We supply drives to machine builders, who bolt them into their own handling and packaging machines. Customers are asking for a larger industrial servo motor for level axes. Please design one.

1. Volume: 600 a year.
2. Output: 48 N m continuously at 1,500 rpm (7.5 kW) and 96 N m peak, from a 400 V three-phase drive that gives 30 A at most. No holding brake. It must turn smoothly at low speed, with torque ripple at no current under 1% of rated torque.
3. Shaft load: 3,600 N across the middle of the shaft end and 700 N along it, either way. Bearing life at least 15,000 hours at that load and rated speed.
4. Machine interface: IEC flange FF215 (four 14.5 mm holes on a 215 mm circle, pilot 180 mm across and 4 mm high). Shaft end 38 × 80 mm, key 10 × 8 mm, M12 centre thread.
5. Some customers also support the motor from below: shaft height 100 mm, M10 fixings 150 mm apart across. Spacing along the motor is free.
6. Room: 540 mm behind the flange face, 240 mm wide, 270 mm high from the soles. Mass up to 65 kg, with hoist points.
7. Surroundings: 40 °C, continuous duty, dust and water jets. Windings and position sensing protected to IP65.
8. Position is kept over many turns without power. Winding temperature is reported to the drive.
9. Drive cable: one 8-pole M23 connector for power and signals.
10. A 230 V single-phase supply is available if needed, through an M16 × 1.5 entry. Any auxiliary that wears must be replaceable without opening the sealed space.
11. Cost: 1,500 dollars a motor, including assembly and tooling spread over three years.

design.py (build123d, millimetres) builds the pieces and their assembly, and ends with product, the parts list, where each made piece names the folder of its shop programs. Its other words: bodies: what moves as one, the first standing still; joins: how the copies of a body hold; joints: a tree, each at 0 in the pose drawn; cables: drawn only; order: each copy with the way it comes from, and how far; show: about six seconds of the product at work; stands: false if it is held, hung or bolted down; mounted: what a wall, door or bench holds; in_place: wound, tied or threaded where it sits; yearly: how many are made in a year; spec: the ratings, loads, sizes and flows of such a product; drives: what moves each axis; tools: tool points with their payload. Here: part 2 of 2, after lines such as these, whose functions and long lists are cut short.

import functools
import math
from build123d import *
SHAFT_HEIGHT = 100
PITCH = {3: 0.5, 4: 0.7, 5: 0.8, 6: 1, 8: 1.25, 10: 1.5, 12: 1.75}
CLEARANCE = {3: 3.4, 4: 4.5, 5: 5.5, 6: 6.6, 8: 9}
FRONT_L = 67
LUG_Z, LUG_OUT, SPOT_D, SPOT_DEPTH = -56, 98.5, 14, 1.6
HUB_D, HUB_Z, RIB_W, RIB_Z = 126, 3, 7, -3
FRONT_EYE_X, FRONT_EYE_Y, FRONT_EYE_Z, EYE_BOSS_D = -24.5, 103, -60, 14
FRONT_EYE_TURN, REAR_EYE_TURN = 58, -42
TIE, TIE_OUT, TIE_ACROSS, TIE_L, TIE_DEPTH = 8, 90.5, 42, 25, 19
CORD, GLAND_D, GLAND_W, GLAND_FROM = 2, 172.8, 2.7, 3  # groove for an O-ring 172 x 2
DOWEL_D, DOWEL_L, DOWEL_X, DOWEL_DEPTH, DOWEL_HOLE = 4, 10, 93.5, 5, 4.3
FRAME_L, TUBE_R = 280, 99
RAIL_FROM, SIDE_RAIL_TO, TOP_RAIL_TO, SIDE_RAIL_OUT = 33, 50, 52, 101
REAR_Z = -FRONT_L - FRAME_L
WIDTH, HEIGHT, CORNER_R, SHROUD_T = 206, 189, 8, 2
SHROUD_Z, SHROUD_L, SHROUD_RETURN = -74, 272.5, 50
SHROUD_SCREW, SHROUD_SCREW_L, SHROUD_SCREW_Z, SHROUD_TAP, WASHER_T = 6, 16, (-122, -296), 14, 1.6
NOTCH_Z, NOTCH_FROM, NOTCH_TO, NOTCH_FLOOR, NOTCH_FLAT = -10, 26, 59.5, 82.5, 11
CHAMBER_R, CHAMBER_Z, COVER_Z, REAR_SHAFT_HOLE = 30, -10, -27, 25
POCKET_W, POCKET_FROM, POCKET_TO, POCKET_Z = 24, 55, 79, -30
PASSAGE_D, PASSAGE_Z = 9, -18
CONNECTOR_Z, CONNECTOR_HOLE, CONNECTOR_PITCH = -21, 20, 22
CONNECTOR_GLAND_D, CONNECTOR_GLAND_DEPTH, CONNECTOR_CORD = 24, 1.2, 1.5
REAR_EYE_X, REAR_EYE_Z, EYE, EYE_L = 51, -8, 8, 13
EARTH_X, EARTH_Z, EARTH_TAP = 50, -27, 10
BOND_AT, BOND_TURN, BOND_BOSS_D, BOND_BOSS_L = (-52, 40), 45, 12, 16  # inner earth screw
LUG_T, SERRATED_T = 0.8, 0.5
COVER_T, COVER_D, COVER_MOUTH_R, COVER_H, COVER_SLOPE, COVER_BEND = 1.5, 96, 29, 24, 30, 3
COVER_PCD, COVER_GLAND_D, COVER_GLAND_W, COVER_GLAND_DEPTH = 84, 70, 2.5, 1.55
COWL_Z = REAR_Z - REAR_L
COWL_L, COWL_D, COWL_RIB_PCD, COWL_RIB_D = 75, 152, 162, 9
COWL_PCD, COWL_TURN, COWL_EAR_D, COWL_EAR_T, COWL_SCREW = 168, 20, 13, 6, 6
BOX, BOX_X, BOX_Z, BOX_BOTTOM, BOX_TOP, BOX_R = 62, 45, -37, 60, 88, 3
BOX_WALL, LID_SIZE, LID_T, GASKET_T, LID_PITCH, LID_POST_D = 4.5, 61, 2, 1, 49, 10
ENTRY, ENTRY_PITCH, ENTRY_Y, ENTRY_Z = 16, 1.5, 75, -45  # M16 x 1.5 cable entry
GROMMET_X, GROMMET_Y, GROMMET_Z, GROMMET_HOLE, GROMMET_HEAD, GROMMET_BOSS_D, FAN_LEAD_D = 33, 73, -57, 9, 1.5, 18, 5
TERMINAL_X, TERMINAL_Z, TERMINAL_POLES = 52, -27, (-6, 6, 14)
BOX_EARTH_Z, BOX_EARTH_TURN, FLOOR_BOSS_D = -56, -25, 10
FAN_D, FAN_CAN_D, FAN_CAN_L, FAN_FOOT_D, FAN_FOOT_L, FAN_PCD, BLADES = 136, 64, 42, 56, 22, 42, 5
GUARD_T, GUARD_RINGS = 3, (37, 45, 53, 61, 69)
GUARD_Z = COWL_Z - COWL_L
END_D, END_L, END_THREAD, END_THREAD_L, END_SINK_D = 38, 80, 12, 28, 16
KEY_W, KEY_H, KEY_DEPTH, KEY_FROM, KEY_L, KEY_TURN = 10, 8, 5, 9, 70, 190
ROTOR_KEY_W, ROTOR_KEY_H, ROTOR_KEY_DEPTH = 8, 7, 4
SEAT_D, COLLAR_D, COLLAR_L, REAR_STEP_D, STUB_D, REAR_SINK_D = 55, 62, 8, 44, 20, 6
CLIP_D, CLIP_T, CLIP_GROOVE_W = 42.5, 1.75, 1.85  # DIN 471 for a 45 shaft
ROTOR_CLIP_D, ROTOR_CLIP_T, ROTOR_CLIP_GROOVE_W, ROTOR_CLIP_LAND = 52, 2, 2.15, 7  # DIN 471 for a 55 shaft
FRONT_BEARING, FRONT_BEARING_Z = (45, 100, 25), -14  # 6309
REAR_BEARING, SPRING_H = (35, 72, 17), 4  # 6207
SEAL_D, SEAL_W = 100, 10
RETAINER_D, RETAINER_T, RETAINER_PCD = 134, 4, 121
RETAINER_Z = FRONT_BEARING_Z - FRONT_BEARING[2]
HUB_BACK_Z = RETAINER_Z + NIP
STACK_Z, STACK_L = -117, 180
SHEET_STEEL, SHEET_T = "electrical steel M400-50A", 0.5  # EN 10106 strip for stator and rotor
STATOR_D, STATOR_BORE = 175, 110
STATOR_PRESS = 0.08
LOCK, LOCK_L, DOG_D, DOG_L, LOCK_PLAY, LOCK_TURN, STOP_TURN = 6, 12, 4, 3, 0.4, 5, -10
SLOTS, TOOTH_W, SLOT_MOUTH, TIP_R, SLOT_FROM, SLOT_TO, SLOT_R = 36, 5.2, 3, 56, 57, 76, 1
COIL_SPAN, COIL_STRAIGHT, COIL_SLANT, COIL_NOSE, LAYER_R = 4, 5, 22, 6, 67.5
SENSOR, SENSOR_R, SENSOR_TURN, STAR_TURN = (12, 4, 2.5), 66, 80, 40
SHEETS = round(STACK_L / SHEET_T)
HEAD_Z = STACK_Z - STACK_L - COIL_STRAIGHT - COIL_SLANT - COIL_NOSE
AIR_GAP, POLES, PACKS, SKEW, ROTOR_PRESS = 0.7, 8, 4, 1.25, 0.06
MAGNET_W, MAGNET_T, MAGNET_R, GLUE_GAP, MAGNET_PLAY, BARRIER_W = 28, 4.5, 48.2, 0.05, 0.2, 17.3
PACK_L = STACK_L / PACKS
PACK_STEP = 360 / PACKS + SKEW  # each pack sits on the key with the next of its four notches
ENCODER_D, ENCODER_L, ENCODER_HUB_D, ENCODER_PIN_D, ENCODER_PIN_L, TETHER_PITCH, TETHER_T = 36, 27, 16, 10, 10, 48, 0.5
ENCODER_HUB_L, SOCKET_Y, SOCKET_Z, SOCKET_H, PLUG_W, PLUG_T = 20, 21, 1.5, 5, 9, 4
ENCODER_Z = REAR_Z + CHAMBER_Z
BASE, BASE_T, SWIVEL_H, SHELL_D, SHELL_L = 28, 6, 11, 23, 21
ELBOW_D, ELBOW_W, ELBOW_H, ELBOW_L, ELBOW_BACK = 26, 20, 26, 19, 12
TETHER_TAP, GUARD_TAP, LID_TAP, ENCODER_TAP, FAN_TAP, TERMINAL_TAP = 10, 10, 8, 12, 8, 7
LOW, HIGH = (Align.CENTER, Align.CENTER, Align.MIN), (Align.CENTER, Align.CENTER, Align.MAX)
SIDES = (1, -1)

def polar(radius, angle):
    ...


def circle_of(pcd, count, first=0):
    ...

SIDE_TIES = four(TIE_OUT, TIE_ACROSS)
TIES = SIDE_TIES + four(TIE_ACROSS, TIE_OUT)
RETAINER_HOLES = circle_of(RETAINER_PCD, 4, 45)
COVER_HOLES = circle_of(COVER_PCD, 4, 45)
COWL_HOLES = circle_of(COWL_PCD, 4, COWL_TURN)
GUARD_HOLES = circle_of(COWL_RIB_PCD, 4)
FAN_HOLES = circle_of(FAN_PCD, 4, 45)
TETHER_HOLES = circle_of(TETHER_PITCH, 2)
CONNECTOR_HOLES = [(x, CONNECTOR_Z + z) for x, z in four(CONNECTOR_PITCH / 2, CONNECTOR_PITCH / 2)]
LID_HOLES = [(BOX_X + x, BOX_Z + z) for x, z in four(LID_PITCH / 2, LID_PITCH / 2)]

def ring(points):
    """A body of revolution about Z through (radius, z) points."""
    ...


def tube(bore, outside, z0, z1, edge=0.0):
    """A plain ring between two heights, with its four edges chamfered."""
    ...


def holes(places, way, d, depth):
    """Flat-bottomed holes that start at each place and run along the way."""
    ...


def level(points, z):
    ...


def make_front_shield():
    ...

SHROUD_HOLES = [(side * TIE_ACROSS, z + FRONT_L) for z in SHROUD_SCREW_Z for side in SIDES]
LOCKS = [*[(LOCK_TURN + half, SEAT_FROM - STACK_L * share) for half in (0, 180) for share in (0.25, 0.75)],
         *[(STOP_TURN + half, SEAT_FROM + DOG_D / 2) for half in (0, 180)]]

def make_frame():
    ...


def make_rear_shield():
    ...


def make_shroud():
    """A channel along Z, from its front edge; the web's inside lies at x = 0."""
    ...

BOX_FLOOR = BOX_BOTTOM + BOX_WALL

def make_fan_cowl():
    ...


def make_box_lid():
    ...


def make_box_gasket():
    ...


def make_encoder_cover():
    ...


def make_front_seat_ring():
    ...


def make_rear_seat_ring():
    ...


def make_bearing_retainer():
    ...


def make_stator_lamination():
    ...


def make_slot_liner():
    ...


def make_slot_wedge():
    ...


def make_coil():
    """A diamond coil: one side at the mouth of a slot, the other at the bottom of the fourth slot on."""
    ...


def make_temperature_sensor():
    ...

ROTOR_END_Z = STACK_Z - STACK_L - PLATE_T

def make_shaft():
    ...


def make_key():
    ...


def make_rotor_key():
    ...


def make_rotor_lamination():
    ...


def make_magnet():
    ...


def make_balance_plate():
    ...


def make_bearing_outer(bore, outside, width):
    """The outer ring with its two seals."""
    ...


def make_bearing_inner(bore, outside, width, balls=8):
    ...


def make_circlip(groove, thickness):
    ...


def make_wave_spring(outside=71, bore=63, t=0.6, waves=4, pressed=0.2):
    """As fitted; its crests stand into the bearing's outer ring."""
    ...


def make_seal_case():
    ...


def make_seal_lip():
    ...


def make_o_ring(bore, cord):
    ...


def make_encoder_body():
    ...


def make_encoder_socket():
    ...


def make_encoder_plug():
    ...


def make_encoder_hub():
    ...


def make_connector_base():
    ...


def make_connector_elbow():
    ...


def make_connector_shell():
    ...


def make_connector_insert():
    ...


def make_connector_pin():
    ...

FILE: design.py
def make_lifting_eye(ring_d=24.6, wire=4.6, centre=18, collar=15):
    with BuildPart() as eye:
        add(ring([(0, -EYE_L), (EYE / 2, -EYE_L), (EYE / 2, 0), (collar / 2, 0), (collar / 2, 3, 1), (4, 4.5), (3, 7), (0, 7)]))
        with Locations(Location((0, 0, centre), (90, 0, 0))):
            Torus(ring_d / 2, wire / 2)
    return eye.part


def make_fan_stator():
    with BuildPart() as stator:
        add(ring([(0, 0), (FAN_FOOT_D / 2, 0), (FAN_FOOT_D / 2, FAN_FOOT_L + FAN_CAN_L - 8), (0, FAN_FOOT_L + FAN_CAN_L - 8)]))
        add(holes(level(FAN_HOLES, 0), (0, 0, 1), 4, FAN_TAP), mode=Mode.SUBTRACT)
    return stator.part


def make_fan_impeller():
    """Turning anticlockwise, seen from the flange, it blows forward."""
    r, bore = FAN_CAN_D / 2, FAN_FOOT_D / 2 + 0.1
    with BuildPart() as blade:
        for z, angle in ((6, 26), (20, 0), (34, -22)):
            with BuildSketch(Plane.XY.offset(z)):
                with PolarLocations((r - 2 + FAN_D / 2) / 2, 1, angle):
                    Rectangle(FAN_D / 2 - r + 2, 2.5)
        loft()
    with BuildPart() as impeller:
        add(ring([(bore, 0), (r, 0), (r, FAN_CAN_L, 6), (0, FAN_CAN_L), (0, FAN_CAN_L - 7.9), (bore, FAN_CAN_L - 7.9)]))
        with PolarLocations(0, BLADES):
            add(blade.part)
    return impeller.part


def make_fan_guard():
    with BuildPart() as guard:
        with BuildSketch():
            Circle(FAN_FOOT_D / 2 + 1)
            with PolarLocations(0, 2, 0, 180):
                Rectangle(COWL_RIB_PCD, COWL_RIB_D - 0.5)
            with Locations(*GUARD_HOLES):
                Circle(COWL_RIB_D / 2)
            with Locations(*GUARD_HOLES, *FAN_HOLES):
                Circle(CLEARANCE[4] / 2, mode=Mode.SUBTRACT)
        extrude(amount=-GUARD_T)
        with Locations((0, 0, -GUARD_T)):
            for radius in GUARD_RINGS:
                Torus(radius, 0.9)
    return guard.part


def make_terminal_block(poles=3, pitch=8, depth=14, height=15, foot=3):
    """Stands on z = 0, with its screw at the origin, between the first two poles."""
    with BuildPart() as block:
        with Locations((0, pitch / 2 + 1, 0)):
            Box(depth, poles * pitch + 4, foot, align=LOW)
        for y in TERMINAL_POLES:
            with Locations((0, y, 0)):
                Box(depth, 6, height, align=LOW)
            add(holes([(-depth / 2, y, 9)], (1, 0, 0), 3.2, depth), mode=Mode.SUBTRACT)
            add(holes([(x, y, height) for x in (-3.5, 3.5)], (0, 0, -1), 4, 3), mode=Mode.SUBTRACT)
        add(holes([(0, 0, 0)], (0, 0, 1), CLEARANCE[3], foot), mode=Mode.SUBTRACT)
    return block.part


def make_blanking_plug():
    with BuildPart() as plug:
        add(ring([(0, -6), (ENTRY / 2, -6), (ENTRY / 2, 0), (10, 0), (10, 2.5, 1.2), (0, 2.5)]))
        with Locations((0, 0, 2.5)):
            Box(9, 1.6, 1.5, align=HIGH, mode=Mode.SUBTRACT)
    return plug.part


def make_grommet(squeeze=0.3, length=8):
    """Its wall is squeezed 13% between the hole and the fan's lead."""
    a, b = FAN_LEAD_D / 2, GROMMET_HOLE / 2 + squeeze
    with BuildPart() as grommet:
        add(ring([(a, -length), (b - 0.8, -length), (b, 1 - length), (b, 0), (6, 0), (6, GROMMET_HEAD, 0.5), (a, GROMMET_HEAD)]))
    return grommet.part


def make_earth_lug():
    with BuildPart() as lug:
        with BuildSketch():
            Circle(4)
            with Locations((5, 0)):
                Rectangle(10, 4)
            Circle(2.15, mode=Mode.SUBTRACT)
        extrude(amount=LUG_T)
        with Locations((9, 0, 0)):
            Box(6, 4.5, 4.5, align=LOW)
    return lug.part


def make_serrated_washer():
    with BuildPart() as washer:
        add(tube(4.3, 8, 0, SERRATED_T))
    return washer.part


def shank(d, length):
    tip = min(0.12 * d, 0.6)
    return [(0, -length), (d / 2 - tip, -length), (d / 2, tip - length), (d / 2, 0)]


def socket_screw(d, length, head, key, deep):
    with BuildPart() as screw:
        add(ring(shank(d, length) + head))
        with BuildSketch(Plane.XY.offset(head[-1][1])):
            RegularPolygon(key / 2, 6, major_radius=False)
        extrude(amount=-deep, mode=Mode.SUBTRACT)
    return screw.part


def make_cap_screw(d, length):
    """ISO 4762"""
    head, key = {3: (5.5, 2.5), 4: (7, 3), 5: (8.5, 4), 6: (10, 5), 8: (13, 6)}[d]
    return socket_screw(d, length, [(head / 2, 0), (head / 2, 0.9 * d), (head / 2 - 0.1 * d, d), (0, d)], key, 0.55 * d)


def make_button_screw(d, length):
    """ISO 7380"""
    head, high, key = {4: (7.6, 2.2, 2.5), 6: (10.5, 3.3, 4)}[d]
    return socket_screw(d, length, [(head / 2, 0), (head / 2, 0.15 * high), (0.38 * head, 0.72 * high, d / 2), (0.6 * key + 0.1, high), (0, high)], key, 0.6 * high)


def make_lock_screw():
    """ISO 4028, from its top face down"""
    with BuildPart() as screw:
        add(ring([(0, 0), (LOCK / 2, 0), (LOCK / 2, DOG_L - LOCK_L), (DOG_D / 2, DOG_L - LOCK_L), (DOG_D / 2, -LOCK_L), (0, -LOCK_L)]))
        with BuildSketch():
            RegularPolygon(LOCK / 4, 6, major_radius=False)
        extrude(amount=-3.5, mode=Mode.SUBTRACT)
    return screw.part


def make_washer():
    with BuildPart() as washer:
        add(tube(6.4, 12, 0, WASHER_T))
    return washer.part


def make_dowel():
    with BuildPart() as dowel:
        Cylinder(DOWEL_D / 2, DOWEL_L, align=LOW)
        chamfer(dowel.edges().filter_by(GeomType.CIRCLE), 0.3)
    return dowel.part


# ---------------------------------------------------------------- assembly

MOTOR = Location((0, 0, SHAFT_HEIGHT), (90, 0, 0))
FORWARD, BACKWARD, UP, RIGHT = (0, 0, 0), (0, 180, 0), (-90, 0, 0), (0, 90, 0)


def at(x, y, z, facing=FORWARD, turn=0):
    """A place in motor coordinates, with the piece's Z facing that way and the piece turned about it."""
    return MOTOR * Location((x, y, z), facing) * Rot(0, 0, turn)


def point(x, y, z):
    return [x, -z, SHAFT_HEIGHT + y]


def way(x, y, z):
    return [x, -z, y]


def pack_turn(pack):
    return KEY_TURN + PACK_STEP * pack


STACK_MIDDLE = STACK_Z - STACK_L / 2
PACK_SHEETS = SHEETS // PACKS
SLOT_TURNS = [360 * k / SLOTS for k in range(SLOTS)]
ELBOW_Z, BOX_MIDDLE = REAR_Z + CONNECTOR_Z, COWL_Z + BOX_Z
LOCK_TOP = (STATOR_D + STATOR_PRESS) / 2 + LOCK_L - DOG_L
GASKET_SQUEEZE = 0.15
LID_Y = BOX_TOP + GASKET_T - GASKET_SQUEEZE
GLAND_MIDDLE = GLAND_FROM + GLAND_W / 2
BONDS = (at(*BOND_AT, REAR_Z, turn=BOND_TURN), at(TERMINAL_X, BOX_FLOOR, COWL_Z + BOX_EARTH_Z, UP, BOX_EARTH_TURN))
OUTER_EARTH = at(EARTH_X, TUBE_R, REAR_Z + EARTH_Z, UP)

if __name__ == "__main__":
    stator_lamination, rotor_lamination, magnet = make_stator_lamination(), make_rotor_lamination(), make_magnet()
    liner, wedge, coil, plate, shroud = make_slot_liner(), make_slot_wedge(), make_coil(), make_balance_plate(), make_shroud()
    eye, dowel, washer, pin, shield_o_ring = make_lifting_eye(), make_dowel(), make_washer(), make_connector_pin(), make_o_ring(172, CORD)
    tie_screw, retainer_screw, cowl_screw = make_cap_screw(TIE, TIE_L), make_cap_screw(5, 16), make_cap_screw(COWL_SCREW, 20)
    shroud_screw, connector_screw, lid_screw, small_screw = make_button_screw(SHROUD_SCREW, SHROUD_SCREW_L), make_cap_screw(3, 12), make_cap_screw(3, 10), make_cap_screw(3, 8)
    cover_screw, guard_screw, earth_screw = make_cap_screw(4, 10), make_button_screw(4, 10), make_cap_screw(4, 8)
    fan_screw, lock_screw, lug, serrated = make_button_screw(4, 8), make_lock_screw(), make_earth_lug(), make_serrated_washer()
    assembly = Compound(children=[
        at(0, 0, 0) * make_front_shield(),  # Front shield-1
        at(0, 0, -FRONT_L) * make_frame(),  # Frame-1
        at(0, 0, REAR_Z) * make_rear_shield(),  # Rear shield-1
        *[at(0, 0, z) * shield_o_ring for z in (-FRONT_L - GLAND_MIDDLE, REAR_Z + GLAND_MIDDLE)],  # Shield O-ring
        *[at(DOWEL_X, 0, z - DOWEL_DEPTH) * dowel for z in (-FRONT_L, REAR_Z)],  # Dowel
        *[at(x, y, LUG_Z - SPOT_DEPTH) * tie_screw for x, y in TIES],  # Tie screw
        *[at(x, y, REAR_Z + NOTCH_Z + SPOT_DEPTH, BACKWARD) * tie_screw for x, y in SIDE_TIES],  # Tie screw
        *[at(side * SIDE_RAIL_OUT, 0, SHROUD_Z, turn=90 - side * 90) * shroud for side in SIDES],  # Shroud
        *[at(side * WIDTH / 2, y, z - FRONT_L, (0, side * 90, 0)) * washer for side in SIDES for y, z in SHROUD_HOLES],  # Shroud washer
        *[at(side * (WIDTH / 2 + WASHER_T), y, z - FRONT_L, (0, side * 90, 0)) * shroud_screw for side in SIDES for y, z in SHROUD_HOLES],  # Shroud screw
        at(FRONT_EYE_X, FRONT_EYE_Y, FRONT_EYE_Z, UP, FRONT_EYE_TURN) * eye,  # Lifting eye-1
        at(REAR_EYE_X, TUBE_R, REAR_Z + REAR_EYE_Z, UP, REAR_EYE_TURN) * eye,  # Lifting eye-2
        *[at(0, 0, STACK_Z - STACK_L + k * SHEET_T) * stator_lamination for k in range(SHEETS)],  # Stator lamination
        *[at(0, 0, STACK_MIDDLE, turn=turn) * liner for turn in SLOT_TURNS],  # Slot liner
        *[at(0, 0, STACK_MIDDLE, turn=turn) * coil for turn in SLOT_TURNS],  # Coil
        *[at(0, 0, STACK_MIDDLE, turn=turn) * wedge for turn in SLOT_TURNS],  # Slot wedge
        at(*polar(SENSOR_R, SENSOR_TURN), HEAD_Z, turn=SENSOR_TURN) * make_temperature_sensor(),  # Temperature sensor-1
        *[at(0, 0, z - FRONT_L, turn=turn) * Location((LOCK_TOP, 0, 0), RIGHT) * lock_screw for turn, z in LOCKS],  # Lock screw
        at(0, 0, 0, turn=KEY_TURN) * make_shaft(),  # Shaft-1
        at(*polar(END_D / 2 - KEY_DEPTH, KEY_TURN), KEY_FROM, turn=KEY_TURN) * make_key(),  # Key-1
        at(*polar(SEAT_D / 2 - ROTOR_KEY_DEPTH, KEY_TURN), STACK_MIDDLE, turn=KEY_TURN) * make_rotor_key(),  # Rotor key-1
        at(0, 0, ROTOR_END_Z - ROTOR_CLIP_T) * make_circlip(ROTOR_CLIP_D, ROTOR_CLIP_T),  # Rotor circlip-1
        *[at(0, 0, z, turn=KEY_TURN) * plate for z in (STACK_Z, ROTOR_END_Z)],  # Balance plate
        *[at(0, 0, STACK_Z - (k + 1) * SHEET_T, turn=pack_turn(k // PACK_SHEETS)) * rotor_lamination for k in range(SHEETS)],  # Rotor lamination
        *[at(0, 0, STACK_Z - (pack + 0.5) * PACK_L, turn=pack_turn(pack)) * place * magnet for pack in range(PACKS) for place in PolarLocations(MAGNET_R, POLES)],  # Magnet
        at(0, 0, HUB_BACK_Z) * make_front_seat_ring(),  # Front seat ring-1
        at(0, 0, RETAINER_Z) * make_bearing_outer(*FRONT_BEARING),  # Front bearing outer-1
        at(0, 0, RETAINER_Z) * make_bearing_inner(*FRONT_BEARING),  # Front bearing inner-1
        at(0, 0, FRONT_BEARING_Z) * make_circlip(CLIP_D, CLIP_T),  # Circlip-1
        at(0, 0, RETAINER_Z - RETAINER_T) * make_bearing_retainer(),  # Bearing retainer-1
        *[at(x, y, RETAINER_Z - RETAINER_T, BACKWARD) * retainer_screw for x, y in RETAINER_HOLES],  # Retainer screw
        at(0, 0, HUB_Z - SEAL_W) * make_seal_case(),  # Seal case-1
        at(0, 0, HUB_Z - SEAL_W) * make_seal_lip(),  # Seal lip-1
        at(0, 0, REAR_Z) * make_rear_seat_ring(),  # Rear seat ring-1
        at(0, 0, REAR_Z) * make_wave_spring(),  # Wave spring-1
        at(0, 0, REAR_Z + SPRING_H) * make_bearing_outer(*REAR_BEARING),  # Rear bearing outer-1
        at(0, 0, REAR_Z + SPRING_H) * make_bearing_inner(*REAR_BEARING),  # Rear bearing inner-1
        at(0, 0, ENCODER_Z, BACKWARD) * make_encoder_body(),  # Encoder body-1
        at(0, 0, ENCODER_Z, BACKWARD) * make_encoder_hub(),  # Encoder hub-1
        at(0, 0, ENCODER_Z, BACKWARD) * make_encoder_socket(),  # Encoder socket-1
        at(0, 0, ENCODER_Z, BACKWARD) * make_encoder_plug(),  # Encoder plug-1
        at(0, 0, ENCODER_Z - ENCODER_HUB_L, BACKWARD) * make_cap_screw(4, 20),  # Encoder screw-1
        *[at(x, y, ENCODER_Z - TETHER_T, BACKWARD) * small_screw for x, y in TETHER_HOLES],  # Small screw
        at(0, 0, REAR_Z + COVER_Z + COVER_GLAND_DEPTH / 2) * make_o_ring(COVER_GLAND_D - CORD, CORD),  # Cover O-ring-1
        at(0, 0, REAR_Z + COVER_Z, BACKWARD) * make_encoder_cover(),  # Encoder cover-1
        *[at(x, y, REAR_Z + COVER_Z - COVER_T, BACKWARD) * cover_screw for x, y in COVER_HOLES],  # Cover screw
        at(0, TUBE_R - CONNECTOR_GLAND_DEPTH / 2, ELBOW_Z, UP) * make_o_ring(CONNECTOR_HOLE, CONNECTOR_CORD),  # Connector O-ring-1
        at(0, TUBE_R, ELBOW_Z, UP) * make_connector_base(),  # Connector base-1
        at(0, TUBE_R, ELBOW_Z) * make_connector_elbow(),  # Connector elbow-1
        at(0, TUBE_R + ELBOW_H, ELBOW_Z + ELBOW_L) * make_connector_shell(),  # Connector shell-1
        at(0, TUBE_R + ELBOW_H, ELBOW_Z + ELBOW_L) * make_connector_insert(),  # Connector insert-1
        *[at(x, TUBE_R + ELBOW_H + y, ELBOW_Z + ELBOW_L) * pin for x, y in circle_of(13, 8, 22.5)],  # Connector pin
        *[at(x, TUBE_R + BASE_T, REAR_Z + z, UP) * connector_screw for x, z in CONNECTOR_HOLES],  # Connector screw
        *[seat * serrated for seat in (*BONDS, OUTER_EARTH)],  # Earth washer
        *[seat * Pos(0, 0, SERRATED_T) * lug for seat in BONDS],  # Earth lug
        *[seat * Pos(0, 0, SERRATED_T + LUG_T) * earth_screw for seat in BONDS],  # Earth screw
        OUTER_EARTH * Pos(0, 0, SERRATED_T) * earth_screw,  # Earth screw-3
        at(0, 0, COWL_Z) * make_fan_cowl(),  # Fan cowl-1
        *[at(x, y, COWL_Z - COWL_EAR_T, BACKWARD) * cowl_screw for x, y in COWL_HOLES],  # Cowl screw
        at(0, 0, GUARD_Z) * make_fan_guard(),  # Fan guard-1
        *[at(x, y, GUARD_Z - GUARD_T, BACKWARD) * guard_screw for x, y in GUARD_HOLES],  # Guard screw
        at(0, 0, GUARD_Z) * make_fan_stator(),  # Fan stator-1
        at(0, 0, GUARD_Z + FAN_FOOT_L) * make_fan_impeller(),  # Fan impeller-1
        *[at(x, y, GUARD_Z - GUARD_T, BACKWARD) * fan_screw for x, y in FAN_HOLES],  # Fan screw
        at(GROMMET_X, GROMMET_Y, COWL_Z + GROMMET_Z, UP) * make_grommet(),  # Grommet-1
        at(TERMINAL_X, BOX_FLOOR, COWL_Z + TERMINAL_Z, UP) * make_terminal_block(),  # Terminal block-1
        at(TERMINAL_X, BOX_FLOOR + 3, COWL_Z + TERMINAL_Z, UP) * small_screw,  # Small screw-3
        at(BOX_X + BOX / 2, ENTRY_Y, COWL_Z + ENTRY_Z, RIGHT) * make_blanking_plug(),  # Blanking plug-1
        at(BOX_X, BOX_TOP - GASKET_SQUEEZE / 2, BOX_MIDDLE, UP) * make_box_gasket(),  # Box gasket-1
        at(BOX_X, LID_Y, BOX_MIDDLE, UP) * make_box_lid(),  # Box lid-1
        *[at(x, LID_Y + LID_T, COWL_Z + z, UP) * lid_screw for x, z in LID_HOLES],  # Lid screw
    ])


def copies(piece, count, first=1):
    return [f"{piece}-{k}" for k in range(first, first + count)]


def put(names, side, travel):
    return {"put": [names] if isinstance(names, str) else names, "from": way(*side), "travel": travel}


def made(folder, material, finish):
    return {"folder": folder, "material": material, "finish": finish}


def unit(name, finish, material, grams, **more):
    return {"bought": name, "finish": finish, "material": material, "grams": grams, **more}


def thread(male, d, pitch, start, end):
    return {"male": male, "d": d, "pitch": pitch, "from": list(start), "to": list(end)}


def lead(d, finish, *stations):
    return {"d": d, "finish": finish, "through": [["housing", point(*place), way(*heading)] for place, heading in stations]}


FRONT, REAR, ABOVE, BELOW = (0, 0, 1), (0, 0, -1), (0, 1, 0), (0, -1, 0)
BLACK = "#1d1d1f paint"
STATOR_SHEETS, ROTOR_SHEETS = copies("Stator lamination", SHEETS), copies("Rotor lamination", SHEETS)
LINERS, COILS, WEDGES, MAGNETS = copies("Slot liner", SLOTS), copies("Coil", SLOTS), copies("Slot wedge", SLOTS), copies("Magnet", PACKS * POLES)
CONNECTOR = "M23 quick-lock angled receptacle, 8 poles, 630 V 30 A"
ENCODER = "multi-turn absolute encoder 36 mm, two-wire digital, 7 to 12 V 0.15 A"
FAN = "external-rotor fan motor with axial impeller, 230 V 45 W, 2800 rpm, 340 m3/h, with thermal cut-out"
SEAL = "rotary shaft seal 45 x 100 x 10, NBR lip in a steel case"
BEARING_6309, BEARING_6207 = "ball bearing 6309-2RS, 45 x 100 x 25", "ball bearing 6207-2RS, 35 x 72 x 17"
POCKET_Y, ELBOW_Y, PLUG_SIDE = (POCKET_FROM + POCKET_TO) / 2, TUBE_R + ELBOW_H, SOCKET_Y + PLUG_T / 2
EARTH_CRIMP, CRIMP_H = [a + b for a, b in zip(BOND_AT, polar(12, BOND_TURN))], SERRATED_T + 2.3
BOX_CRIMP_X, BOX_CRIMP_Z = polar(12, -BOX_EARTH_TURN)
FAN_LEAD_Z, SHEATH_END, POLE_Y = COWL_Z + GROMMET_Z, GROMMET_Y + GROMMET_HEAD, BOX_FLOOR + 9


def from_connector(x, z, y):
    """From the back of the connector's insert, down its neck and forward out of the cable pocket."""
    return [((x, ELBOW_Y - z, ELBOW_Z + ELBOW_L), REAR), ((x, TUBE_R + 8, ELBOW_Z + z), BELOW), ((x, y + 13, ELBOW_Z + z), BELOW), ((1.2 * x, y, ELBOW_Z + z + 14), FRONT)]


def phase_lead(colour, x, z, y, turn):
    """Ends on the nose of the phase's first coil."""
    heading = FRONT if turn == 90 else (*polar(1, turn + math.copysign(90, turn - 90)), 0.3)
    return lead(3.2, colour, *from_connector(x, z, y), ((*polar(LAYER_R + 3 * (turn != 90), turn), HEAD_Z - 1.6 * (turn != 90)), heading))


def coil_link(colour, radius, start):
    places = [*[(radius, start + (360 + STAR_TURN - start) * k / 8) for k in range(8)], (SENSOR_R, STAR_TURN)]
    return lead(2.4, colour, *[((*polar(r, turn), HEAD_Z - 1.2), (*polar(1, turn + 90), 0)) for r, turn in places])


def fan_core(colour, x, z, pole):
    """From the end of the fan lead's sheath to a pole of the terminal block."""
    return lead(1.6, colour, ((GROMMET_X + x, SHEATH_END, FAN_LEAD_Z + z), ABOVE), ((GROMMET_X + x, BOX_TOP - 6, FAN_LEAD_Z + z + 7), FRONT),
                ((TERMINAL_X - 7, POLE_Y, COWL_Z + TERMINAL_Z - pole), (1, -0.3, 0)))


product = {
    "name": "Fan-cooled servo motor, 215 mm frame",
    "yearly": 600,
    "pieces": {
        "Front shield": made("front_shield", "aluminium A356", "aluminium"),
        "Frame": made("frame", "aluminium 6063-T6", BLACK),
        "Rear shield": made("rear_shield", "aluminium A356", BLACK),
        "Shroud": made("shroud", "steel DC01", "#26252a paint"),
        "Fan cowl": made("fan_cowl", "aluminium A356", BLACK),
        "Box lid": made("box_lid", "aluminium 5052-H32", "aluminium"),
        "Box gasket": made("box_gasket", "rubber NBR", "black rubber"),
        "Encoder cover": made("encoder_cover", "aluminium 5052-H32", "aluminium"),
        "Front seat ring": made("front_seat_ring", "steel C45", "steel"),
        "Rear seat ring": made("rear_seat_ring", "steel C45", "steel"),
        "Bearing retainer": made("bearing_retainer", "mild steel S235", "zinc steel"),
        "Shaft": made("shaft", "steel C45", "steel"),
        "Balance plate": made("balance_plate", "stainless steel 304", "stainless steel"),
        # The laminations' strip comes with an insulating varnish on both faces
        "Stator lamination": made("stator_lamination", SHEET_STEEL, "steel"),
        "Rotor lamination": made("rotor_lamination", SHEET_STEEL, "steel"),
        "Coil": unit("enamelled copper magnet wire, class H, 3 x 1.06 mm in hand, 9 turns", "copper", "copper", 125),
        "Slot liner": unit("aramid slot liner 0.25 x 186", "#e6dcc0 plastic", "aramid paper", 2),
        "Slot wedge": unit("glass laminate slot wedge 4.2 x 1 x 186", "#b9b26a plastic", "glass laminate", 1.5),
        "Magnet": unit("NdFeB block magnet N38UH, 28 x 4.5 x 45, nickel plated", "nickel", "NdFeB", 43),
        "Temperature sensor": unit("Pt1000 winding temperature sensor", "white plastic", "ceramic", 1),
        "Key": unit("parallel key DIN 6885 AB 10 x 8 x 70", "steel", "steel C45", 43),
        "Rotor key": unit("key steel DIN 6880 8 x 7, 180 long", "steel", "steel C45", 78),
        "Front bearing outer": unit(BEARING_6309, "steel", "bearing steel 100Cr6", 440),
        "Front bearing inner": unit(BEARING_6309, "steel", "bearing steel 100Cr6", 390),
        "Rear bearing outer": unit(BEARING_6207, "steel", "bearing steel 100Cr6", 155),
        "Rear bearing inner": unit(BEARING_6207, "steel", "bearing steel 100Cr6", 135),
        "Circlip": unit("circlip DIN 471 45 x 1.75", "blackened steel", "spring steel", 8, flexible=True),
        "Rotor circlip": unit("circlip DIN 471 55 x 2", "blackened steel", "spring steel", 11, flexible=True),
        "Wave spring": unit("wave spring washer for a 72 mm bearing seat, 300 N", "blackened steel", "spring steel", 4, flexible=True),
        "Seal case": unit(SEAL, "#8d8350 paint", "steel DC01", 85),
        "Seal lip": unit(SEAL, "black rubber", "rubber NBR", 5),
        "Shield O-ring": {"bought": "ORING 172x2", "material": "rubber FKM"},
        "Cover O-ring": {"bought": "ORING 68x2", "material": "rubber FKM"},
        "Connector O-ring": {"bought": "ORING 20x1.5", "material": "rubber FKM"},
        "Encoder body": unit(ENCODER, "aluminium", "aluminium", 75),
        "Encoder hub": unit(ENCODER, "stainless steel", "stainless steel 304", 25),
        "Encoder socket": unit(ENCODER, "black plastic", "PA6", 0.5),
        "Encoder plug": unit("keyed crimp plug, 4 poles, 2 mm pitch", "white plastic", "PA6", 0.4),
        "Connector base": unit(CONNECTOR, BLACK, "zinc", 28),
        "Connector elbow": unit(CONNECTOR, BLACK, "zinc", 60),
        "Connector shell": unit(CONNECTOR, "nickel", "brass", 16),
        "Connector insert": unit(CONNECTOR, "#8e1c14 plastic", "PA6", 6),
        "Connector pin": unit(CONNECTOR, "silver", "brass", 0.5),
        "Earth lug": unit("crimp ring terminal M4, 1.5 to 2.5 mm2", "tin", "copper", 1),
        "Earth washer": unit("serrated lock washer DIN 6798 A 4.3", "zinc steel", "spring steel", 0.1),
        "Lifting eye": unit("lifting eye bolt M8 x 13", "blackened steel", "steel", 22, threads=[thread(True, EYE, PITCH[EYE], (0, 0, 0), (0, 0, -EYE_L))]),
        "Fan stator": unit(FAN, BLACK, "steel", 600, threads=[thread(False, 4, PITCH[4], (x, y, 0), (x, y, FAN_TAP)) for x, y in FAN_HOLES]),
        "Fan impeller": unit(FAN, BLACK, "steel", 350),
        "Fan guard": unit("wire fan guard with motor plate, 162 mm hole circle", "zinc steel", "steel", 160),
        "Terminal block": unit("terminal block, 3 poles, 400 V 16 A", "white plastic", "PA6", 9),
        "Grommet": unit("sealing grommet for a 5 mm cable in a 9 mm hole", "black rubber", "rubber", 0.5),
        "Blanking plug": unit("blanking plug M16 x 1.5 with sealing lip, IP68", "black plastic", "PA6", 2, threads=[thread(True, ENTRY, ENTRY_PITCH, (0, 0, 0), (0, 0, -6))]),
        "Dowel": {"bought": "ISO2338 4x10"},
        # All screws but the earth screws are set with threadlocker, which also seals the lock screws' threads
        "Lock screw": unit("dog-point set screw ISO 4028 M6 x 12", "blackened steel", "steel", 2, threads=[thread(True, LOCK, PITCH[LOCK], (0, 0, 0), (0, 0, DOG_L - LOCK_L))]),
        "Tie screw": {"bought": "ISO4762 M8x25", "finish": "blackened steel"},
        "Shroud screw": {"bought": "ISO7380 M6x16", "finish": "stainless steel"},
        "Shroud washer": {"bought": "ISO7089 M6", "finish": "stainless steel"},
        "Retainer screw": {"bought": "ISO4762 M5x16"},
        "Encoder screw": {"bought": "ISO4762 M4x20"},
        "Small screw": {"bought": "ISO4762 M3x8"},
        "Cover screw": {"bought": "ISO4762 M4x10"},
        "Connector screw": {"bought": "ISO4762 M3x12", "finish": "stainless steel"},
        "Earth screw": {"bought": "ISO4762 M4x8", "finish": "blackened steel"},
        "Cowl screw": {"bought": "ISO4762 M6x20", "finish": "blackened steel"},
        "Guard screw": {"bought": "ISO7380 M4x10", "finish": "blackened steel"},
        "Fan screw": {"bought": "ISO7380 M4x8", "finish": "blackened steel"},
        "Lid screw": {"bought": "ISO4762 M3x10", "finish": "stainless steel"},
    },
    "bodies": {
        "housing": ["Frame-1"],
        "rotor": ["Shaft-1", "Key-1", "Rotor key-1", "Rotor circlip-1", "Balance plate-1", "Balance plate-2", *ROTOR_SHEETS, *MAGNETS,
                  "Front bearing inner-1", "Rear bearing inner-1", "Circlip-1", "Encoder hub-1", "Encoder screw-1"],
        "impeller": ["Fan impeller-1"],
    },
    "joins": [
        *[[sheet, "Frame-1", "press"] for sheet in STATOR_SHEETS],
        *[[sheet, "Shaft-1", "press"] for sheet in (*ROTOR_SHEETS, "Balance plate-1", "Balance plate-2")],
        *[[liner, STATOR_SHEETS[SHEETS // 2], "glue"] for liner in LINERS],
        *[[coil, LINERS[(k + COIL_SPAN // 2) % SLOTS], "glue"] for k, coil in enumerate(COILS)],
        *[[wedge, liner, "glue"] for wedge, liner in zip(WEDGES, LINERS)],
        ["Temperature sensor-1", COILS[SENSOR_TURN * SLOTS // 360], "glue"],
        *[[magnet, ROTOR_SHEETS[k // POLES * PACK_SHEETS + PACK_SHEETS // 2], "glue"] for k, magnet in enumerate(MAGNETS)],
        ["Key-1", "Shaft-1", "press"], ["Front bearing inner-1", "Shaft-1", "press"], ["Rear bearing inner-1", "Shaft-1", "press"], ["Circlip-1", "Shaft-1", "snap"],
        ["Front seat ring-1", "Front shield-1", "press"], ["Rear seat ring-1", "Rear shield-1", "press"], ["Seal case-1", "Front shield-1", "press"],
        ["Dowel-1", "Frame-1", "press"], ["Dowel-2", "Frame-1", "press"], ["Grommet-1", "Fan cowl-1", "press"],
        ["Rotor key-1", "Shaft-1", "press"], ["Rotor circlip-1", "Shaft-1", "snap"],
        ["Encoder plug-1", "Encoder socket-1", "press"],
    ],
    "joints": [
        {"name": "shaft", "type": "hinge", "on": "housing", "moves": "rotor", "at": point(0, 0, 0), "axis": way(*FRONT)},
        {"name": "fan", "type": "hinge", "on": "housing", "moves": "impeller", "at": point(0, 0, GUARD_Z + FAN_FOOT_L), "axis": way(*FRONT)},
    ],
    "drives": [
        {"joint": "shaft", "by": ["Coil-1", "Magnet-1"], "rated": 48, "peak": 96, "speed": 1500 * 6, "brake": False},
        {"joint": "fan", "by": ["Fan stator-1", "Fan impeller-1"], "rated": 0.06, "peak": 0.08, "speed": 2800 * 6, "brake": False},
    ],
    "tools": [{"on": "Shaft-1", "at": point(0, 0, END_L / 2), "payload_kg": 367}],

    # Motor rail: 400 V three-phase from the drive in its cabinet, 14 A rated and 30 A peak; connector pins U, V, W and three 2.5 mm2 leads to the star winding.
    # The drive limits the current and trips on the winding's temperature; its supply is fused in the cabinet.
    # Winding: a laced link for each phase runs round the rear head from coil group to coil group, and the three meet at the star point.
    # Earth: the connector's earth pin and a 2.5 mm2 lead to the lug in the rear shield; a second earth screw stands on top.
    # Encoder rail: 7 to 12 V, 0.15 A from the drive, on the data pair from the connector to the encoder's socket.
    # Temperature sensor: a pair to the encoder's socket; its reading travels on the data pair.
    # Fan rail: 230 V, 0.3 A, fused in the cabinet and wired on site through the M16 entry to the terminal block; the fan's three-core lead ends there,
    # and a lead from the earth pole goes to the box's own earth screw.
    # Stop: the drive's two safe-torque-off channels cut the motor rail. This version has no brake.
    "cables": [
        phase_lead("brown plastic", 4.5, 1, POCKET_Y + 6, 60), phase_lead("black plastic", 3, -4, POCKET_Y - 1, 90), phase_lead("grey plastic", -4.5, 1, POCKET_Y + 6, 120),
        coil_link("brown plastic", 62, 130), coil_link("black plastic", 66, 140), coil_link("grey plastic", 70, 150),
        lead(3.2, "green plastic", *from_connector(-3, -4, POCKET_Y - 2), ((-18, 62, REAR_Z + 10), (-1, -0.2, 0)), ((*EARTH_CRIMP, REAR_Z + CRIMP_H), (*polar(-1, BOND_TURN), 0))),
        lead(3, "blue plastic", ((0, ELBOW_Y - 3, ELBOW_Z + ELBOW_L), REAR), ((0, TUBE_R + 8, ELBOW_Z + 3), BELOW), ((0, POCKET_FROM, REAR_Z + PASSAGE_Z - 1.5), BELOW), ((1.5, PLUG_SIDE, REAR_Z + PASSAGE_Z - 1.5), BELOW)),
        lead(1.6, "white plastic", ((*polar(SENSOR_R - 5, SENSOR_TURN), HEAD_Z - SENSOR[2]), REAR), ((2, POCKET_FROM + 5, REAR_Z - 7), REAR),
             ((0, POCKET_FROM - 4, REAR_Z + PASSAGE_Z + 2), BELOW), ((-2, PLUG_SIDE, REAR_Z + PASSAGE_Z - 0.5), BELOW)),
        lead(FAN_LEAD_D, "black rubber", ((*polar(FAN_FOOT_D / 2, 45), FAN_LEAD_Z), (*polar(1, 45), 0)), ((GROMMET_X, BOX_BOTTOM - 4, FAN_LEAD_Z), ABOVE), ((GROMMET_X, SHEATH_END, FAN_LEAD_Z), ABOVE)),
        *[fan_core(colour, x, z, pole) for colour, (x, z), pole in zip(("black plastic", "blue plastic", "green plastic"), circle_of(2.2, 3, 210), TERMINAL_POLES)],
        lead(1.6, "green plastic", ((TERMINAL_X + 7, POLE_Y, COWL_Z + TERMINAL_Z - TERMINAL_POLES[2]), (1, 0, 0)), ((TERMINAL_X + 16, POLE_Y - 3, COWL_Z + ENTRY_Z), (0, -0.5, -1)),
             ((TERMINAL_X + BOX_CRIMP_X, BOX_FLOOR + CRIMP_H, COWL_Z + BOX_EARTH_Z + BOX_CRIMP_Z), (-BOX_CRIMP_X, 0, -BOX_CRIMP_Z))),
    ],
    "order": [
        {"group": "stator", "steps": [
            *[put(sheet, FRONT, 5) for sheet in STATOR_SHEETS],
            put(LINERS, FRONT, STACK_L + 10),
            *[{"put": [coil], "in_place": "wound"} for coil in COILS],  # wound on a former and drawn in through the slots' mouths
            put(WEDGES, FRONT, STACK_L + 50),
            put("Temperature sensor-1", REAR, 10)]},
        put("Frame-1", ABOVE, 10),
        put("@stator", FRONT, FRAME_L),
        *[put(screw, (*polar(1, turn), 0), 20) for screw, (turn, _) in zip(copies("Lock screw", len(LOCKS)), LOCKS)],
        put("Dowel-1", FRONT, 15), put("Dowel-2", REAR, 15),
        {"group": "rear end", "steps": [
            put("Rear shield-1", ABOVE, 10), put("Rear seat ring-1", FRONT, 30), put("Wave spring-1", FRONT, 30), put("Shield O-ring-2", FRONT, 30),
            put("Earth washer-1", FRONT, 30), put("Earth lug-1", FRONT, 30), put("Earth screw-1", FRONT, 30)]},
        put("@rear end", REAR, 40),
        put(copies("Tie screw", 4, 9), REAR, 80),
        {"group": "rotor", "steps": [
            put("Shaft-1", ABOVE, 10), put("Balance plate-1", REAR, 270), put("Rotor key-1", (*polar(1, KEY_TURN), 0), 35),
            *[step for pack in range(PACKS) for step in (
                *[put(sheet, REAR, 260) for sheet in ROTOR_SHEETS[pack * PACK_SHEETS:(pack + 1) * PACK_SHEETS]],
                put(MAGNETS[pack * POLES:(pack + 1) * POLES], REAR, 260))],
            put("Balance plate-2", REAR, 80), put("Rotor circlip-1", REAR, 80),
            put(["Rear bearing inner-1", "Rear bearing outer-1"], REAR, 50),
            put("Bearing retainer-1", FRONT, 130),
            put(["Front bearing inner-1", "Front bearing outer-1"], FRONT, 130),
            put("Circlip-1", FRONT, 100),
            {"group": "front end", "steps": [put("Front shield-1", ABOVE, 10), put("Front seat ring-1", REAR, 70), put("Shield O-ring-1", REAR, 20)]},
            put("@front end", FRONT, 170),
            put(copies("Retainer screw", 4), REAR, 320)]},
        put("@rotor", FRONT, 320),
        put(copies("Tie screw", 8), FRONT, 90),
        put(["Seal case-1", "Seal lip-1"], FRONT, 100),
        put(["Encoder body-1", "Encoder hub-1", "Encoder socket-1"], REAR, 60), put("Encoder screw-1", REAR, 60), put(copies("Small screw", 2), REAR, 60),
        put("Encoder plug-1", REAR, 60),
        put("Connector O-ring-1", ABOVE, 10),
        put("Connector base-1", ABOVE, 20), put(copies("Connector screw", 4), ABOVE, 15),
        put(["Connector elbow-1", "Connector shell-1", "Connector insert-1", *copies("Connector pin", 8)], ABOVE, 20),
        put("Cover O-ring-1", REAR, 40), put("Encoder cover-1", REAR, 40), put(copies("Cover screw", 4), REAR, 50),
        put("Fan cowl-1", REAR, 20), put(copies("Cowl screw", 4), REAR, 95),
        put("Grommet-1", ABOVE, 35), put("Terminal block-1", ABOVE, 35), put("Small screw-3", ABOVE, 35),
        put("Earth washer-2", ABOVE, 35), put("Earth lug-2", ABOVE, 35), put("Earth screw-2", ABOVE, 35),
        {"group": "fan", "steps": [put("Fan guard-1", ABOVE, 10), put(["Fan stator-1", "Fan impeller-1"], FRONT, 10), put(copies("Fan screw", 4), REAR, 15)]},
        put("@fan", REAR, 80), put(copies("Guard screw", 4), REAR, 15),
        put("Box gasket-1", ABOVE, 10), put("Box lid-1", ABOVE, 10), put(copies("Lid screw", 4), ABOVE, 15), put("Blanking plug-1", (1, 0, 0), 15),
        *[step for k, side in enumerate(SIDES) for step in (
            put(f"Shroud-{k + 1}", (side, 0, 0), 60), put(copies("Shroud washer", 4, 4 * k + 1), (side, 0, 0), 10), put(copies("Shroud screw", 4, 4 * k + 1), (side, 0, 0), 20))],
        put(copies("Lifting eye", 2), ABOVE, 20), put("Earth washer-3", ABOVE, 15), put("Earth screw-3", ABOVE, 15),
        put("Key-1", (*polar(1, KEY_TURN), 0), 15),
    ],
    "show": [
        {"move": {"shaft": 180, "fan": 720}, "seconds": 1.5},
        {"move": {"shaft": 0, "fan": 1440}, "seconds": 1.5},
        {"move": {"shaft": 1080, "fan": 3600}, "seconds": 3, "steady": True},
    ],
    "stands": False,
    "mounted": ["Front shield-1", "Rear shield-1"],
    "spec": {
        "grams": 55000,
        "volts": 400, "watts": 7500, "ip": 65,
        "flows": [{"of": "air", "bar": 0.001, "in": point(*polar(50, 225), GUARD_Z + 8), "out": point(*polar(TUBE_R + 12, 45), SHROUD_Z - 8), "bore": 6}],
        "mates": [["Front shield-1", "PCD 215"], ["Shaft-1", "M12"], ["Fan cowl-1", "M16x1.5"]],
        "loads": [{"on": "Shaft-1", "newtons": 3600, "way": way(*BELOW), "at": point(0, 0, END_L / 2)}, {"joint": "shaft", "newton_metres": 96}],
    },
}
